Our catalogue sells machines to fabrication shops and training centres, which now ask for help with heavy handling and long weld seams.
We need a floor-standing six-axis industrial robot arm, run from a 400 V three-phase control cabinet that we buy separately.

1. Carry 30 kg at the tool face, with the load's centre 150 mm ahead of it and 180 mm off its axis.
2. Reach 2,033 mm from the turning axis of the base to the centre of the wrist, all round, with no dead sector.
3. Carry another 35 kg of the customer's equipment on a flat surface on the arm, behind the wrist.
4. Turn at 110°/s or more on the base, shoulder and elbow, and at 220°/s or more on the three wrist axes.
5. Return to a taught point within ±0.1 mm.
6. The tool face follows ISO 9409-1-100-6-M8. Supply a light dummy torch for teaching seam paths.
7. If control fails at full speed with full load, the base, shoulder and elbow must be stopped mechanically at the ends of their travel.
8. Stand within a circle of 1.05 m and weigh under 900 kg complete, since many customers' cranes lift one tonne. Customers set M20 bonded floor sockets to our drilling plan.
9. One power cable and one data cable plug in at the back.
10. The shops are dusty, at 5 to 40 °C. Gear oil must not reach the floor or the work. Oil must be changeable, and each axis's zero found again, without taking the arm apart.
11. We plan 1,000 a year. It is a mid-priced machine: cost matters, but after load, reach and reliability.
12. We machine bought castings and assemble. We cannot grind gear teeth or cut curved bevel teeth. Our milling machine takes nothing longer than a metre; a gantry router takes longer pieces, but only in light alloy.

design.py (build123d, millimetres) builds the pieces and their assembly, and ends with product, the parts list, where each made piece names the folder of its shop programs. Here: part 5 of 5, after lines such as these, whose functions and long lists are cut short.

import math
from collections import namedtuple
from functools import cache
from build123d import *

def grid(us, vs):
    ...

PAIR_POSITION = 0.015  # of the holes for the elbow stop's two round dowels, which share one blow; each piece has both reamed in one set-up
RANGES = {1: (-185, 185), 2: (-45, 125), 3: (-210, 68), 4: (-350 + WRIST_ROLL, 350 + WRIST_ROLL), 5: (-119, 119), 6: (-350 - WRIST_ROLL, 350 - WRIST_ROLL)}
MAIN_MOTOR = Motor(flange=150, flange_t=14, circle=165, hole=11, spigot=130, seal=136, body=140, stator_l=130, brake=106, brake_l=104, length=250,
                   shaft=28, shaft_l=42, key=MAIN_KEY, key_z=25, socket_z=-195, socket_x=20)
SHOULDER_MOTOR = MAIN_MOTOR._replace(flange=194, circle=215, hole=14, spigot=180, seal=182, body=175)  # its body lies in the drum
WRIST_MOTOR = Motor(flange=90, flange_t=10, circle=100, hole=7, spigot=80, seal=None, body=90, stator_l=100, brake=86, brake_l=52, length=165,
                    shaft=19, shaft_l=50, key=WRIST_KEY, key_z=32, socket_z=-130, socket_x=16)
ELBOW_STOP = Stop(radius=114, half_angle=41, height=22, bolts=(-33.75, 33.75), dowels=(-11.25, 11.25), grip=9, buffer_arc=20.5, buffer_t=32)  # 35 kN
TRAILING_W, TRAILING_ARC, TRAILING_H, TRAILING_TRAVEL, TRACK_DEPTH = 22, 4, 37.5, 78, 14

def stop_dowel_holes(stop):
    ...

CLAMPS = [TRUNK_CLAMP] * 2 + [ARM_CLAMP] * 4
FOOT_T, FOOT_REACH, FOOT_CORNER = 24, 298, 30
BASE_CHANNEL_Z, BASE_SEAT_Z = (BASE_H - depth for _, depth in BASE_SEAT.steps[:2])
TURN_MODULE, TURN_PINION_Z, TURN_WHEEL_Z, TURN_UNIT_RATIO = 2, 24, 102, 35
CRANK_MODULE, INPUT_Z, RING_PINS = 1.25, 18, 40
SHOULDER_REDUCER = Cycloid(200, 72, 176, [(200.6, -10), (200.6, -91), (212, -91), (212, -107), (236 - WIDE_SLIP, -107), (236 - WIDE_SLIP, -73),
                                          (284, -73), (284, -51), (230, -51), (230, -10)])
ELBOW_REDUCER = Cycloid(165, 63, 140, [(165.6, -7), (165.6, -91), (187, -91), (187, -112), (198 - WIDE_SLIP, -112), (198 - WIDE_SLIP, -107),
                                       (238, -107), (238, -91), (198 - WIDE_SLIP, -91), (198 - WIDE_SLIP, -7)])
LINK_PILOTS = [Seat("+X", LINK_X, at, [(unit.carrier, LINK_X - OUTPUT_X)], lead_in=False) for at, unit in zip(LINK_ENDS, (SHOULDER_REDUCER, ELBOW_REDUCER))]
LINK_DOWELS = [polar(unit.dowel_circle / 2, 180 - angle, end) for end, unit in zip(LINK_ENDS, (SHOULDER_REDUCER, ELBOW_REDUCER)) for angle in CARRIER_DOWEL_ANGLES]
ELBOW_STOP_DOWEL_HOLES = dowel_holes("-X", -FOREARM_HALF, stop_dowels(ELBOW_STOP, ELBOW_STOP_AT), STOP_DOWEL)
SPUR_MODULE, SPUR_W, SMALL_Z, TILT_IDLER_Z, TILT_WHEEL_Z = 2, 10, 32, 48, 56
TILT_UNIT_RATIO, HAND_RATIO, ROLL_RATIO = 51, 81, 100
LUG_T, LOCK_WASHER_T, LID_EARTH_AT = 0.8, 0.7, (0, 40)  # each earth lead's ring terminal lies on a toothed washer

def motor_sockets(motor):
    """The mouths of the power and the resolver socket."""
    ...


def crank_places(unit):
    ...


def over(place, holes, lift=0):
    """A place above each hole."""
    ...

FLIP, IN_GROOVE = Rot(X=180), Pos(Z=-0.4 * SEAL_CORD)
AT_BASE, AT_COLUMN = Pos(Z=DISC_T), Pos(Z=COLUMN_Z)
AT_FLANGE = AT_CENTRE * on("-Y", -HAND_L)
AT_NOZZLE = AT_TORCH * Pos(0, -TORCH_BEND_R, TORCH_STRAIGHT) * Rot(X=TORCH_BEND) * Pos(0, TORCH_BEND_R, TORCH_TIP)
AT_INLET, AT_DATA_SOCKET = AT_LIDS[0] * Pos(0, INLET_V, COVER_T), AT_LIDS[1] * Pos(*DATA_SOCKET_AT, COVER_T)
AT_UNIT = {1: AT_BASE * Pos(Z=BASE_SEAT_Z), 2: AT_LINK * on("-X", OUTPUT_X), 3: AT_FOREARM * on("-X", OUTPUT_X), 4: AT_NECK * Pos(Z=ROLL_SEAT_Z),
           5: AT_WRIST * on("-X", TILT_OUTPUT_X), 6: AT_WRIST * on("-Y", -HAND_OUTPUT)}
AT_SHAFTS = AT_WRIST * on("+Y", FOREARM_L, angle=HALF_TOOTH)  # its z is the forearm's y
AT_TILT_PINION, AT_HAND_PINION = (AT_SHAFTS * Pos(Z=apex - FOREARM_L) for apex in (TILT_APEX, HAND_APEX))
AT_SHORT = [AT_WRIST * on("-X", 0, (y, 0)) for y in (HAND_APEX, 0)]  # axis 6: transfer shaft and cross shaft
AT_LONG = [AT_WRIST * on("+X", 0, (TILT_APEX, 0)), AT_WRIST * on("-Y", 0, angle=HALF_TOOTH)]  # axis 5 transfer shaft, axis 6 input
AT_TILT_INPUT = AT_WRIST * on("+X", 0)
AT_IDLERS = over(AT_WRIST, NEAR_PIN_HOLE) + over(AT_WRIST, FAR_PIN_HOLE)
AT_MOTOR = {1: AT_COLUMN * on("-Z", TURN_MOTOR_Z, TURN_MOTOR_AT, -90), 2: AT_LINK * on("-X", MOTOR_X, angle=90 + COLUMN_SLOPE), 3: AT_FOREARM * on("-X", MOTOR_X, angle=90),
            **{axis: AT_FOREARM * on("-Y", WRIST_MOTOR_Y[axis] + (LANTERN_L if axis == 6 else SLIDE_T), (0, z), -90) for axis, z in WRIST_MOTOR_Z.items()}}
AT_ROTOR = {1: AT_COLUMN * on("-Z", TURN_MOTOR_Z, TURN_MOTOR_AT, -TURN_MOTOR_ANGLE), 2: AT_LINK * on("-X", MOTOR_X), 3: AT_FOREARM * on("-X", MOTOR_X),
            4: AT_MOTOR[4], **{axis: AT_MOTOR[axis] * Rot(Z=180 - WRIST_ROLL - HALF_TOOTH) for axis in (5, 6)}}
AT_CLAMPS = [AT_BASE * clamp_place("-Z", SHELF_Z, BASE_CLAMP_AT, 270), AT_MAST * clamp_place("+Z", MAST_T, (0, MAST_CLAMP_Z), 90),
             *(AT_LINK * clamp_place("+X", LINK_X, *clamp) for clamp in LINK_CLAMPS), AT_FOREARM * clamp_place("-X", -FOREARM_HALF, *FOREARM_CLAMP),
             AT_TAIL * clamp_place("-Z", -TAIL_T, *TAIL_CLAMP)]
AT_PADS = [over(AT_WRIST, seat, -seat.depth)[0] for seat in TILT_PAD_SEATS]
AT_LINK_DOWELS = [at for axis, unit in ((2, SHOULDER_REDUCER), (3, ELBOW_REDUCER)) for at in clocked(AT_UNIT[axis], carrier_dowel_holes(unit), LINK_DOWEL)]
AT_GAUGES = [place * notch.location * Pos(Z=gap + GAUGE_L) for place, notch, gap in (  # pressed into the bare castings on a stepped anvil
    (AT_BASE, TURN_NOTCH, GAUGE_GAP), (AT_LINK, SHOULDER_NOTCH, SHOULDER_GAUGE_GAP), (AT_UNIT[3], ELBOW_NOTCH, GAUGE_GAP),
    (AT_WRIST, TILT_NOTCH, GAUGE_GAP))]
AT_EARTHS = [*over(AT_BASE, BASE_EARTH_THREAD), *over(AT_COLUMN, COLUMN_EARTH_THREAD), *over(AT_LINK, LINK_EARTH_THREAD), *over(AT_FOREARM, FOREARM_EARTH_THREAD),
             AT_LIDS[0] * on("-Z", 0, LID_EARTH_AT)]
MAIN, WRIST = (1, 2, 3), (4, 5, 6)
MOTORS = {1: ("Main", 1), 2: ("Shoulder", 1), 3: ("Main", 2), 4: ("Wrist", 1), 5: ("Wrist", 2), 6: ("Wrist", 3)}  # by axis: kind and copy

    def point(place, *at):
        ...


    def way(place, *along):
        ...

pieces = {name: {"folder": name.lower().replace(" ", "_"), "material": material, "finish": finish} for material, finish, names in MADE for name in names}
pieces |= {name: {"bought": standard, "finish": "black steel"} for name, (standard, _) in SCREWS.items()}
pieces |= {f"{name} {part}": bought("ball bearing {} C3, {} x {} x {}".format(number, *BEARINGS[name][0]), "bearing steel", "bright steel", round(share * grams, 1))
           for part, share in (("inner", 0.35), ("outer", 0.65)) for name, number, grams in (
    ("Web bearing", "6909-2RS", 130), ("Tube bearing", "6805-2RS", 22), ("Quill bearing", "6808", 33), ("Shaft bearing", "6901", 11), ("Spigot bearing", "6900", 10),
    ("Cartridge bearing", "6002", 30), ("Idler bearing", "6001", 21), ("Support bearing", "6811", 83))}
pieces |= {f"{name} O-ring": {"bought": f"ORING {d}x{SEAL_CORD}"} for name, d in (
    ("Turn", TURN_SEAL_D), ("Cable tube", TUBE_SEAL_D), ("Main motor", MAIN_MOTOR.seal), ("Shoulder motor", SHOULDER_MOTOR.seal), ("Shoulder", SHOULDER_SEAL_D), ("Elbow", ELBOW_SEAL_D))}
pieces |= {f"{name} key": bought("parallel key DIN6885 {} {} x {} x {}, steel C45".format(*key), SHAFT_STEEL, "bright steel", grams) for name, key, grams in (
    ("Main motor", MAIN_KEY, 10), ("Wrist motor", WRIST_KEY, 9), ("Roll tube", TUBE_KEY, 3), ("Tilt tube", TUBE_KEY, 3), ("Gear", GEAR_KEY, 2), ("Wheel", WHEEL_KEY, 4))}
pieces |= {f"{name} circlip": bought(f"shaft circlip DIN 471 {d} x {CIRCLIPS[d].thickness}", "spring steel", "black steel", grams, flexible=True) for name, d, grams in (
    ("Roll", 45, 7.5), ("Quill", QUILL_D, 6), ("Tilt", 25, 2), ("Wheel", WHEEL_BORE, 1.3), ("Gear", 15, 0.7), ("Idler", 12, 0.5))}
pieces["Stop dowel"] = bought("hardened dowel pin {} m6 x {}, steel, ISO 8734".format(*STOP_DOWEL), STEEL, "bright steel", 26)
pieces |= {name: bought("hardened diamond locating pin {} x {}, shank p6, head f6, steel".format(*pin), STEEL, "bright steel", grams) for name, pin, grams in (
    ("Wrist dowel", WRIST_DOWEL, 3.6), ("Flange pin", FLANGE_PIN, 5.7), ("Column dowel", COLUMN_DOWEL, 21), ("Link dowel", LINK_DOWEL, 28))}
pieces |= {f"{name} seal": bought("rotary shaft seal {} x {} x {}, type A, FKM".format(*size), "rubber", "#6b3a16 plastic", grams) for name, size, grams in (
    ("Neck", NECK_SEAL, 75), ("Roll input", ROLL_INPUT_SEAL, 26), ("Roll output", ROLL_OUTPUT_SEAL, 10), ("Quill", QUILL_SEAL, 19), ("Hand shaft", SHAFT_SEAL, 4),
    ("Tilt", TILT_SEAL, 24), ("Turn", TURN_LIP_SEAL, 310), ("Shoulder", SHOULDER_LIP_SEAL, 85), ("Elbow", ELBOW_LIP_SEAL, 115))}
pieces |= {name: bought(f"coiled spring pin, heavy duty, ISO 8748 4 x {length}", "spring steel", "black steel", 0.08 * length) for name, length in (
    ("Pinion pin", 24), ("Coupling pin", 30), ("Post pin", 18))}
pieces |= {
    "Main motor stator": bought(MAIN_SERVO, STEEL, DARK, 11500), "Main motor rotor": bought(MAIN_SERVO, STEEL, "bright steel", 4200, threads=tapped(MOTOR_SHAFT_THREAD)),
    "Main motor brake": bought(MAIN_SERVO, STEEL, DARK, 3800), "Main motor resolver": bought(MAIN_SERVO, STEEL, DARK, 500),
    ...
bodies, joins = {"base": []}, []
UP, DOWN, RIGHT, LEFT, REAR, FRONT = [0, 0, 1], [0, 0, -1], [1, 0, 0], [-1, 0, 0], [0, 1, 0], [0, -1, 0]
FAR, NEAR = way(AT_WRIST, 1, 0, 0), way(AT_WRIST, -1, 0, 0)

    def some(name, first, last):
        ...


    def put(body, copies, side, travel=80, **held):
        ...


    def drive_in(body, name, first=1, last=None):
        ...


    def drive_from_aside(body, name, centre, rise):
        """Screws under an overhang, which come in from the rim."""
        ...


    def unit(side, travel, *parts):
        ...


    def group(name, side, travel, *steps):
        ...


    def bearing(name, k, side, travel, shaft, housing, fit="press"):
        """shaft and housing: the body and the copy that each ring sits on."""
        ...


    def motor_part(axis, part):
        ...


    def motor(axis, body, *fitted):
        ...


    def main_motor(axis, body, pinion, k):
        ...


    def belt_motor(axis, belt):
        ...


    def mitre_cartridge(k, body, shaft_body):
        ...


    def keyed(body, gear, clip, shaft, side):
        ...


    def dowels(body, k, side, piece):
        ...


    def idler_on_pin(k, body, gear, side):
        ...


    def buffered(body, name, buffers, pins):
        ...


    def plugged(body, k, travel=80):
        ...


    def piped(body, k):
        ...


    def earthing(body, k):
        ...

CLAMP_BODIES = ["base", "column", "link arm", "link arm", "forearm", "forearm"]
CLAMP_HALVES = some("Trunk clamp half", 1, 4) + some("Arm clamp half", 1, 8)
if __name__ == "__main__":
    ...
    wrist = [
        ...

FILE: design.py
        *group("hand shaft", FRONT, 1000, put("rotor 6", "Hand shaft-1", UP), bearing("Shaft bearing", 1, FRONT, 130, ("rotor 6", "Hand shaft-1"), ("tilt tube", "Tilt pinion-1")),
               put("rotor 6", "Hand pinion-1", FRONT, 130), put("rotor 6", "Pinion pin-1", way(AT_SHAFTS, 1, 0, 0), press="Hand shaft-1"),
               put("rotor 6", "Spigot shim-1", FRONT), bearing("Spigot bearing", 1, FRONT, 40, ("rotor 6", "Hand shaft-1"), ("fork", "Fork-1"))),
        *group("fork", FRONT, 200, put("fork", "Fork-1", UP), put("fork", "Mastering cartridge-4", FAR, press="Fork-1")),
        put("fork", some("Fork washer", 1, 4), FRONT, 250), drive_in("fork", "Fork screw"),
        *plugged("fork", 7), *plugged("fork", 8),
        *(put("fork", f"Buffer pad-{k}", way(place), 30, glue="Fork-1") for k, place in enumerate(AT_PADS, 1)),
        # The support bearing's inner ring is held by a retaining compound that lets go under a puller
        *group("tilting housing", FRONT, 200, put("hand", "Tilting housing-1", UP), *plugged("hand", 9),
               dowels("hand", 2, FAR, "Tilting housing-1"), dowels("hand", 3, FRONT, "Tilting housing-1"),
               bearing("Support bearing", 1, NEAR, 40, ("fork", "Short cartridge-2"), ("hand", "Tilting housing-1"), "glue"),
               put("hand", "Tilt seal-1", NEAR, press="Tilting housing-1"), *mitre_cartridge(4, "hand", "hand input")),
        unit(FAR, 120, ("fork", "Tilt reducer case-1"), ("hand", "Tilt reducer carrier-1"), ("tilt input", "Tilt reducer input-1")),
        drive_in("fork", "Wrist case screw", 1, 12), drive_in("hand", "Tilt carrier screw"),
        *mitre_cartridge(1, "fork", "hand transfer"), *mitre_cartridge(2, "fork", "cross shaft"), *mitre_cartridge(3, "fork", "tilt transfer"),
        put("tilt input", "Wheel key-1", FAR, press="Tilt reducer input-1"),
        *keyed("hand transfer", "Spur gear-1", "Gear circlip-1", "Short mitre shaft-1", NEAR), *keyed("cross shaft", "Spur gear-2", "Gear circlip-2", "Short mitre shaft-2", NEAR),
        *keyed("tilt transfer", "Spur gear-3", "Gear circlip-3", "Long mitre shaft-1", FAR), *keyed("tilt input", "Tilt wheel-1", "Wheel circlip-1", "Tilt reducer input-1", FAR),
        *idler_on_pin(1, "hand idler", "Hand idler-1", NEAR), *idler_on_pin(2, "tilt idler", "Tilt idler-1", FAR),
        put("fork", "Near cover O-ring-1", NEAR), put("fork", "Near cover-1", NEAR), drive_in("fork", "Near cover screw"),
        put("fork", "Far cover O-ring-1", FAR), put("fork", "Far cover-1", FAR), drive_in("fork", "Far cover screw"),
        put("hand", "Nose-1", FRONT), drive_in("hand", "Nose screw"),
        unit(FRONT, 100, ("hand", "Hand reducer case-1"), ("flange", "Hand reducer carrier-1"), ("hand input", "Hand reducer input-1")),
        drive_in("hand", "Wrist case screw", 13), put("hand", "Nose seal-1", FRONT, press="Nose-1"),
        *group("flange", FRONT, 80, put("flange", "Flange-1", UP), dowels("flange", 4, REAR, "Flange-1"), put("flange", "Flange pin-1", FRONT, press="Flange-1")),
        drive_in("flange", "Flange screw"),
    ]
    order = [
        put("base", "Base-1", UP), put("trailing stop", "Trailing stop-1", UP),
        # The main reducers get their lip seals on the bench, over a fitting cone
        *group("turn reducer", UP, 200, unit(UP, 200, ("base", "Turn reducer case-1"), ("column", "Turn reducer carrier-1"), ("centre gear", "Turn reducer gear-1")),
               put("base", "Turn seal-1", UP, press="Turn reducer case-1"), put("base", "Turn seal-2", DOWN, press="Turn reducer case-1")),
        drive_in("base", "Turn case screw"), *piped("base", 1), *plugged("base", 1),
        put("column", ["Turn O-ring-1", "Cable tube O-ring-1", *some("Bolt O-ring", 1, 9)], UP), put("column", "Cable liner-1", UP, 200),
        put("column", some("Column dowel", 1, 2), UP, press="Turn reducer carrier-1"),
        *group("column", UP, 100, put("column", "Column-1", UP),
               put("column", "Mastering cartridge-1", UP, 520, press="Column-1"), put("column", "Mastering cartridge-2", REAR, 650, press="Column-1"),
               *group("turn stop", DOWN, 80, put("column", "Turn stop-1", UP), put("column", "Stop dowel-1", UP, press="Turn stop-1")),
               drive_in("column", "Turn stop screw"), put("column", "Turn buffer-1", DOWN, glue="Turn stop-1")),
        drive_in("column", "Column bolt"), *plugged("column", 2, 520),
        put("column", "Cable mast-1", REAR, 500), drive_in("column", "Mast screw"), put("column", "Shoulder O-ring-1", LEFT, 260),
        *group("shoulder reducer", LEFT, 320,
               unit(LEFT, 320, ("link arm", "Shoulder reducer carrier-1"), ("column", "Shoulder reducer case-1"), *((f"shoulder crank {k}", f"Shoulder reducer crank-{k}") for k in MAIN)),
               put("column", "Shoulder seal-1", LEFT, press="Shoulder reducer case-1"),
               put("link arm", some("Link dowel", 1, 2), LEFT, press="Shoulder reducer carrier-1")),
        drive_in("column", "Shoulder case screw"), *buffered("column", "Shoulder", 2, (2, 2)),
        *plugged("column", 3, 320), *plugged("column", 4, 320), *main_motor(2, "column", "Arm pinion", 1),
        *group("link arm", LEFT, 250, put("link arm", "Link arm-1", UP), put("link arm", some("Core plug", 1, 3), RIGHT, press="Link arm-1"),
               put("link arm", "Mastering cartridge-3", way(AT_GAUGES[2]), press="Link arm-1")),
        put("link arm", some("Shoulder washer", 1, 12), LEFT, 250), drive_in("link arm", "Shoulder bolt"),
        *group("forearm", RIGHT, 500, put("forearm", "Forearm-1", UP), dowels("forearm", 5, FRONT, "Forearm-1"),
               *buffered("forearm", "Elbow", 1, (3, 4)),
               *group("elbow reducer", RIGHT, 260,
                      unit(RIGHT, 260, ("forearm", "Elbow reducer case-1"), ("link arm", "Elbow reducer carrier-1"), *((f"elbow crank {k}", f"Elbow reducer crank-{k}") for k in MAIN)),
                      put("forearm", "Elbow seal-1", LEFT, press="Elbow reducer case-1")),
               put("link arm", some("Link dowel", 3, 4), LEFT, press="Elbow reducer carrier-1"),
               put("forearm", "Elbow O-ring-1", RIGHT, 160), put("forearm", "Elbow bell-1", RIGHT, 160), put("forearm", some("Elbow case washer", 1, 16), RIGHT, 160),
               drive_in("forearm", "Elbow case screw"), *main_motor(3, "forearm", "Arm pinion", 2),
               *piped("forearm", 2), *plugged("forearm", 5), *piped("forearm", 3), *plugged("forearm", 6)),
        put("link arm", some("Elbow washer", 1, 12), LEFT, 250), drive_in("link arm", "Elbow bolt"),
        put("link arm", some("Cap post", 1, 2), LEFT, 200), put("link arm", some("Link cap", 1, 2), LEFT, 150), drive_in("link arm", "Cap screw"),
        bearing("Web bearing", 1, REAR, 120, ("roll tube", "Roll tube-1"), ("forearm", "Forearm-1")),
        *group("roll tube", FRONT, 600, put("roll tube", "Roll tube-1", UP), put("roll tube", "Roll tube key-1", LEFT, press="Roll tube-1")),
        put("roll tube", "Roll tube key-2", LEFT, press="Roll tube-1") | {"path": [[-8, 0, 0], [0, 100, 0]]},
        put("roll tube", "Roll pulley-1", REAR, 120), put("roll tube", "Roll circlip-1", REAR, snap="Roll tube-1"),
        *wrist,
        bearing("Tube bearing", 1, REAR, 80, ("tilt tube", "Tilt tube-1"), ("roll tube", "Roll tube-1")),
        put("tilt tube", "Tilt tube key-2", LEFT, press="Tilt tube-1") | {"path": [way(AT_SHAFTS, 8, 0, 0), [0, 100, 0]]},
        put("tilt tube", "Tilt pulley-1", REAR), put("tilt tube", "Tilt circlip-1", REAR, snap="Tilt tube-1"),
        put("rotor 6", "Coupling-1", REAR), put("rotor 6", "Coupling pin-1", way(AT_SHAFTS, -1, 0, 0), 350, press="Hand shaft-1"),
        *belt_motor(4, "Roll belt-1"), *belt_motor(5, "Tilt belt-1"),
        put("forearm", "Lantern-1", REAR, 200), *motor(6, "forearm"), drive_in("forearm", "Lantern screw"),
        put("forearm", "Hatch gasket-1", RIGHT, 260), put("forearm", "Hatch-1", RIGHT, 260), drive_in("forearm", "Hatch screw"),
        put("flange", "Tool adapter-1", FRONT), drive_in("flange", "Adapter screw"),
        *group("tool", FRONT, 80, put("flange", "Torch holder-1", UP), put("flange", "Torch tube-1", FRONT, solder="Torch holder-1"),  # tin-silver, which leaves the tube hard
               put("flange", "Torch nozzle-1", way(AT_NOZZLE), solder="Torch tube-1"),
               put("flange", "Torch post-1", DOWN, press="Torch holder-1"), put("flange", "Post pin-1", RIGHT, press="Torch holder-1"),
               put("flange", "Tool bracket-1", DOWN, press="Torch post-1"), put("flange", "Post pin-2", FRONT, press="Tool bracket-1"),
               put("flange", "Tool disc-1", REAR), drive_in("flange", "Bracket screw")),
        *drive_from_aside("flange", "Tool disc screw", AT_FLANGE, 18),
        put("forearm", "Pedestal-1", UP), drive_in("forearm", "Pedestal screw"), put("forearm", "Top plate-1", UP), drive_in("forearm", "Top plate screw"),
        put("forearm", "Tail bracket-1", REAR, 260), drive_in("forearm", "Tail screw"),
        put("base", some("Connector box", 1, 2), REAR, 200), drive_in("base", "Box screw"),
        put("base", some("Board standoff", 1, 4), REAR, 200), put("base", "Resolver board-1", REAR, 200), drive_in("base", "Board screw"),
        *({"put": put("base", half, DOWN)["put"], "path": [[0, 0, -10], [80, 0, 0], [0, 0, -150]]} for half in CLAMP_HALVES[:2]),
        *(put(body, CLAMP_HALVES[2 * k + top], way(AT_CLAMPS[k]), 100) for top in (0, 1) for k, body in enumerate(CLAMP_BODIES) if k),
        drive_in("base", "Shelf clamp screw"), drive_in("column", "Mast clamp screw"),
        drive_in("link arm", "Arm clamp screw", 1, 4), drive_in("forearm", "Arm clamp screw", 5), drive_in("forearm", "Plate clamp screw"),
        *earthing("base", 1), *earthing("column", 2), *earthing("link arm", 3), *earthing("forearm", 4),
        *(put(body, f"Cartridge cap-{k}", way(AT_GAUGES[k - 1]), 50) for k, body in enumerate(("column", "column", "link arm", "fork"), 1)),
        *main_motor(1, "column", "Turn pinion", 1),
        put("base", some("Lid gasket", 1, 2), REAR),
        *group("power lid", REAR, 120, put("base", "Power lid-1", UP), put("base", "Power inlet-1", REAR), drive_in("base", "Inlet screw"),
               *earthing("base", 5), put("base", "Earth nut-1", REAR)),
        *group("data lid", REAR, 120, put("base", "Data lid-1", UP), put("base", "Data socket-1", REAR), put("base", "Socket nut-1", FRONT)),
        drive_in("base", "Lid screw"),
        # On site the disc is anchored first, and the robot is lowered onto its pins
        *group("floor disc", DOWN, 80, put("base", "Floor disc-1", UP), put("base", some("Foot pin", 1, 2), UP, press="Floor disc-1")),
        *drive_from_aside("base", "Foot bolt", AT_BASE * Pos(Z=FOOT_T), 60),
    ]

    # -------- Axes and gear trains --------
    def hinge(name, carrier, body, place, **more):
        return {"name": name, "type": "hinge", "on": carrier, "moves": body, "at": point(place), "axis": way(place), **more}

    joints = [hinge(f"axis {axis}", carrier, body, place, range=RANGES[axis]) for axis, carrier, body, place in (
        (1, "base", "column", AT_UNIT[1]), (2, "column", "link arm", AT_UNIT[2] * FLIP), (3, "link arm", "forearm", AT_UNIT[3] * FLIP),
        (4, "forearm", "fork", AT_UNIT[4]), (5, "fork", "hand", AT_UNIT[5] * FLIP), (6, "hand", "flange", AT_UNIT[6]))]
    joints.append(hinge("trailing stop", "base", "trailing stop", AT_BASE * Pos(Z=BASE_CHANNEL_Z), range=(-TRAILING_TRAVEL, TRAILING_TRAVEL)))
    couples = []

    def geared(body, carrier, place, driver, ratio, *between, **more):
        joints.append(hinge(body, carrier, body, place))
        couples.append({"follows": body, "drive": driver, "ratio": ratio, "between": between, **more})

    geared("centre gear", "column", AT_UNIT[1] * Pos(Z=40), "axis 1", -TURN_UNIT_RATIO, "Turn reducer gear-1", "Turn reducer carrier-1", unit=True)
    geared("rotor 1", "column", AT_ROTOR[1] * FLIP, "centre gear", -TURN_WHEEL_Z / TURN_PINION_Z, "Turn pinion-1", "Turn reducer gear-1")
    for k in MAIN:
        geared(f"shoulder crank {k}", "link arm", AT_UNIT[2] * crank_places(SHOULDER_REDUCER)[k - 1] * Pos(Z=-60) * FLIP, "axis 2", -RING_PINS,
               f"Shoulder reducer crank-{k}", "Shoulder reducer carrier-1", unit=True)
        geared(f"elbow crank {k}", "link arm", AT_UNIT[3] * crank_places(ELBOW_REDUCER)[k - 1] * Pos(Z=-60) * FLIP, "axis 3", RING_PINS,
               f"Elbow reducer crank-{k}", "Elbow reducer case-1", unit=True)
    geared("rotor 2", "column", AT_ROTOR[2] * FLIP, "shoulder crank 1", -SHOULDER_REDUCER.crank_z / INPUT_Z - 1 / RING_PINS, "Arm pinion-1", "Shoulder reducer crank-1", planet=True)
    geared("rotor 3", "forearm", AT_ROTOR[3] * FLIP, "elbow crank 1", -ELBOW_REDUCER.crank_z / INPUT_Z - 1 / RING_PINS, "Arm pinion-2", "Elbow reducer crank-1", planet=True)
    geared("roll tube", "forearm", AT_UNIT[4], "axis 4", -ROLL_RATIO, "Roll reducer input-1", "Roll reducer output-1", unit=True)
    geared("rotor 4", "forearm", AT_ROTOR[4], "roll tube", 1, "Motor pulley-1", "Roll pulley-1", belt="Roll belt-1")
    geared("tilt input", "fork", AT_TILT_INPUT * Pos(Z=80), "axis 5", -TILT_UNIT_RATIO, "Tilt reducer input-1", "Tilt reducer carrier-1", unit=True)
    geared("tilt idler", "fork", AT_IDLERS[1], "tilt input", -TILT_WHEEL_Z / TILT_IDLER_Z, "Tilt idler-1", "Tilt wheel-1")
    geared("tilt transfer", "fork", AT_LONG[0], "tilt idler", -TILT_IDLER_Z / SMALL_Z, "Spur gear-3", "Tilt idler-1")
    geared("tilt tube", "fork", AT_TILT_PINION, "tilt transfer", -1, "Tilt pinion-1", "Long mitre shaft-1")
    # Motor 5 also makes one turn for each of axis 4
    geared("rotor 5", "forearm", AT_ROTOR[5] * FLIP, "tilt tube", 1, "Motor pulley-2", "Tilt pulley-1", belt="Tilt belt-1")
    geared("hand input", "hand", AT_LONG[1], "axis 6", -HAND_RATIO, "Hand reducer input-1", "Hand reducer carrier-1", unit=True)
    # This pair is a differential: the cross shaft, and all that drives it, also make one turn for each of axis 5
    geared("cross shaft", "fork", AT_SHORT[1], "hand input", -1, "Short mitre shaft-2", "Long mitre shaft-2")
    geared("hand idler", "fork", AT_IDLERS[0], "cross shaft", -1, "Hand idler-1", "Spur gear-2")
    geared("hand transfer", "fork", AT_SHORT[0], "hand idler", -1, "Spur gear-1", "Hand idler-1")
    # Rotor 6 runs in its stator on the forearm, and its turns are counted from the fork
    geared("rotor 6", "fork", AT_HAND_PINION, "hand transfer", -1, "Hand pinion-1", "Short mitre shaft-1")

    # Torque at the joint: the motor's, times the ratio, at 80% through the gearing, and no more than the reducer bears
    # Stretched out level, with 30 kg at the flange and 35 kg on the platform, the arm asks about 2500 N m of axis 2
    RATINGS = {1: (2350, 5900, 140), 2: (3700, 7700, 126), 3: (1600, 4000, 140), 4: (250, 560, 260), 5: (250, 600, 245), 6: (200, 500, 322)}
    # Motor 6 turns with axis 5 as well as with axis 4
    drives = [{"joint": f"axis {axis}", "by": [motor_part(axis, part) for part in ("stator", "rotor")],
               "rated": rated, "peak": peak, "speed": speed, "brake": True, **({"with": "axis 4"} if axis > 4 else {})} for axis, (rated, peak, speed) in RATINGS.items()]

    # -------- Wiring --------
    # The controller cabinet is left out. It holds six drives on 3 x 400 V, the brake outputs and the two-channel stop circuit, which takes
    # the torque off all drives and lets the brakes close. Its rails come in at the base:
    #   motor phases, 400 V, 8 A (axes 1 and 3), 12 A (2) or 2.8 A (4 to 6): from each axis's drive, by the power inlet and that motor's power cable
    #   brakes, 24 V, 1 A or 0.5 A each: from each axis's brake output, by two more cores of the same cable
    #   electronics, 24 V, 0.3 A: by the data socket to the resolver board, which makes 12 V and 3.3 V of it
    # Each resolver and winding sensor has its own input on the board (J1 to J6) and its own cable; the board answers on RS-485.
    # Each motor cable's screen is clamped all round in the inlet's screen frame and in its plug's shell. Each resolver cable has four twisted pairs,
    # and its screen goes by pin 9 and the board's plated holes to the earthed box.
    # Axis 1 twists the trunk over the 0.65 m that stand on the axis, 285 degrees a metre at most; all cables are of the torsion grade for 360.
    ends = {"inlet": {"on": "Power inlet-1", "by": "screw", "at": point(AT_INLET, 0, 0, -8), "out": way(AT_INLET, 0, 0, -1), "amps": 16,
                      "pins": {str(k + 1): point(AT_INLET, *at, -8) for k, at in enumerate(grid(range(-24, 25, 8), range(-15, 16, 6)))}},
            **{f"board {axis}": {"board": "Resolver board-1", "ref": f"J{axis}", "keyed": "cut to length and numbered"} for axis in RANGES}}
    POWER_CABLES = {"Main": (MAIN_MOTOR, 2.5, 11, 8, 1), "Shoulder": (SHOULDER_MOTOR, 2.5, 11, 12, 1), "Wrist": (WRIST_MOTOR, 0.5, 7.2, 2.8, 0.5)}
    leads = []
    for axis, place in AT_MOTOR.items():
        size, mm2, d, amps, brake_amps = POWER_CABLES[MOTORS[axis][0]]
        for name, plug, mouth in zip(("motor", "resolver"), ("M23 6", "M17 9"), motor_sockets(size)):
            ends[f"{name} {axis}"] = {"on": motor_part(axis, "brake"), "by": plug, "at": point(place * mouth.location), "out": way(place * mouth.location),
                                      "keyed": "cut to length and numbered"}
        # M23 power plug, 5 + PE: the third place is the leading earth contact
        cores = [("U", "brown", amps), ("V", "black", amps), ("PE", "green-yellow", 0), ("BRAKE+", "red 0.5 mm2", brake_amps), ("BRAKE-", "blue 0.5 mm2", brake_amps), ("W", "grey", amps)]
        leads.append({"kind": f"6x{mm2} screened torsion robot cable", "d": d, "from": "inlet", "to": f"motor {axis}",
                      "cores": [[net if net == "PE" else f"{net}{axis}", str(6 * axis - 5 + k), str(k + 1), colour, load] for k, (net, colour, load) in enumerate(cores)]})
        nets = ["EXC", "GND", f"SIN{axis}+", f"SIN{axis}-", f"COS{axis}+", f"COS{axis}-", f"TEMP{axis}", "GND", "SCREEN"]
        leads.append({"kind": "9x0.14 screened twisted-pair torsion robot cable", "d": 5.4, "from": f"board {axis}", "to": f"resolver {axis}",
                      "cores": [[net, str(k + 1), str(k + 1), colour, 0.05] for k, (net, colour) in enumerate(zip(nets, "white brown green yellow grey pink blue red black".split()))]})
    for k, (body, out) in enumerate((("base", RIGHT), ("column", FRONT), ("link arm", DOWN), ("forearm", DOWN), ("lid", DOWN))):
        ends[f"{body} earth"] = {"on": f"Earth lock washer-{k + 1}", "by": "ring M6", "at": point(AT_EARTHS[k], 0, 0, LOCK_WASHER_T), "out": out, "row": way(AT_EARTHS[k])}
    holds = {name: {"by": CLAMP_HALVES[2 * k + 1], "at": point(place, 0, 0, CLAMPS[k].height / 2), "along": way(place, 1, 0, 0)}
             for k, (name, place) in enumerate(zip(("shelf", "mast", "lower link", "upper link", "elbow", "tail"), AT_CLAMPS))}

    def braided(*via):
        return {"via": via, "cover": "braid"}

    WRIST_LEADS = {4: (330, 350), 5: (435, 450), 6: (555, 545)}
    runs = [
        braided("inlet", 385, [-75, 220, 106], [-140, 110, 85], "shelf"),
        ["inlet", 370, [-75, 220, 106], [-100, 70, 115], "base earth"],
        ["inlet", 110, [-75, 295, 150], "lid earth"],
        *([f"board {axis}", length, [75, 305, 145], [75, 240, 106], "port"] for axis, length in zip(RANGES, (195, 190, 195, 205, 200, 205))),
        braided("port", 335, [-60, 130, 80], "shelf"),
        braided("shelf", 1620, [-110, -140, 90], [60, -175, 80], [175, -50, 75], [140, 100, 75], [30, 100, 110], [0, 0, 230], [0, 0, 340], [0, 0, 540], "mast"),
        ["mast", 575, [0, 30, 950], [-50, 60, 890], [-80, 60, 560], "column earth"],
        *(["mast", length, [50, 10, 970], [170, 40, 950], [240, y, 780], f"{name} 1"] for name, length, y in (("motor", 565, 90), ("resolver", 590, 130))),
        *(["mast", length, [60, -5, 970], [170, -60, 880], [227, -170, z], f"{name} 2"] for name, length, z in (("motor", 625, 700), ("resolver", 575, 740))),
        braided("mast", 910, [-20, -20, 1100], [-60, -150, 1150], [-100, -200, 1020], "lower link"),
        braided("lower link", 258, "upper link"),
        ["lower link", 135, [-122, -312, 1110], [-128, -280, 1150], "link arm earth"],
        braided("upper link", 1075, [-112, -100, 1430], [-112, 0, 1680], [-108, -90, 1800], "elbow"),
        braided("elbow", 320, [-105, -170, 1500], [-80, -70, 1500], "tail"),
        ["tail", 215, [70, -40, 1520], "forearm earth"],
        *(["tail", length, [150, 20, 1570], [227, -110, z], f"{name} 3"] for name, length, z in (("motor", 455, 1660), ("resolver", 470, 1700))),
        *(["tail", length, [150, 30, 1570], f"{name} {axis}"] for axis in WRIST for name, length in zip(("motor", "resolver"), WRIST_LEADS[axis])),
    ]
    holds["port"] = {"at": [70, 200, 106], "along": FRONT}
    harnesses = [
        {"name": "Arm", "after": "Earth screw-4", "ends": ends, "holds": holds, "runs": runs, "cables": leads,
         "wires": [["PE", f"inlet.{37 + k}", f"{body} earth.1", "2.5 mm2 flex green-yellow"] for k, body in enumerate(("base", "column", "link arm", "forearm", "lid"))]},
        {"name": "Data lead", "after": "Board screw-1", "runs": [{"via": ["board", 200, "socket"], "cover": "twisted"}],
         "ends": {"board": {"board": "Resolver board-1", "ref": "J7"},
                  "socket": {"on": "Data socket-1", "by": "solder", "at": point(AT_DATA_SOCKET, 0, 0, -11), "out": FRONT, "row": RIGHT, "pitch": 3.5}},
         "wires": [[net, f"board.{k + 1}", f"socket.{k + 1}", f"AWG24 {colour}", 0.3]
                   for k, (net, colour) in enumerate((("+24V", "red"), ("GND", "black"), ("RS485_A", "white"), ("RS485_B", "blue")))]},
    ]

    product = {
        "name": "Six-axis industrial robot, 30 kg",
        "yearly": 1000,
        "pieces": pieces, "bodies": bodies, "joins": joins, "joints": joints, "couples": couples, "drives": drives, "order": order, "harnesses": harnesses,
        "followers": [{"joint": "trailing stop", "between": ["Trailing stop-1", "Turn buffer-1"], "pushed": True}],
        "stops": [{"joint": "trailing stop", "at": side * TRAILING_TRAVEL, "between": ["Trailing stop-1", "Base-1"]} for side in (-1, 1)],
        "tools": [{"on": "Flange-1", "at": point(AT_FLANGE, 0, 180, 150), "payload_kg": 30}],  # the rated load centre
        "carries": [{"on": ["Top plate-1"], "newtons": 345}],
        "tolerances": {name: {"features": [{"at": point(place), "d": holes.d, "size": "H7", "position": PAIR_POSITION} for place in over(Pos(), holes, -holes.depth / 2)]}
                       for name, holes in (("Elbow stop", stop_dowel_holes(ELBOW_STOP)), ("Forearm", ELBOW_STOP_DOWEL_HOLES))},
        "stands": False, "mounted": ["Floor disc-1"],
        "show": [{"move": {"axis 1": -60, "axis 2": 25, "axis 3": -15, "axis 5": 45}, "seconds": 1.3},
                 {"move": {"axis 2": 50, "axis 3": -25, "axis 4": -35, "axis 5": 50, "axis 6": 60}, "seconds": 0.9},
                 {"move": {"axis 1": 45, "axis 4": 35, "axis 6": -60}, "seconds": 2, "steady": True},
                 {"move": {"axis 1": 20, "axis 2": -36, "axis 3": 10, "axis 4": 90, "axis 5": -70, "axis 6": 120}, "seconds": 1.4},
                 {"move": {f"axis {axis}": 0 for axis in RANGES}, "seconds": 1}],
        "spec": {"grams": 665000 + 110000 + 3000, "mates": [["Flange-1", "PCD 100"]]},  # robot, floor disc and tool
    }
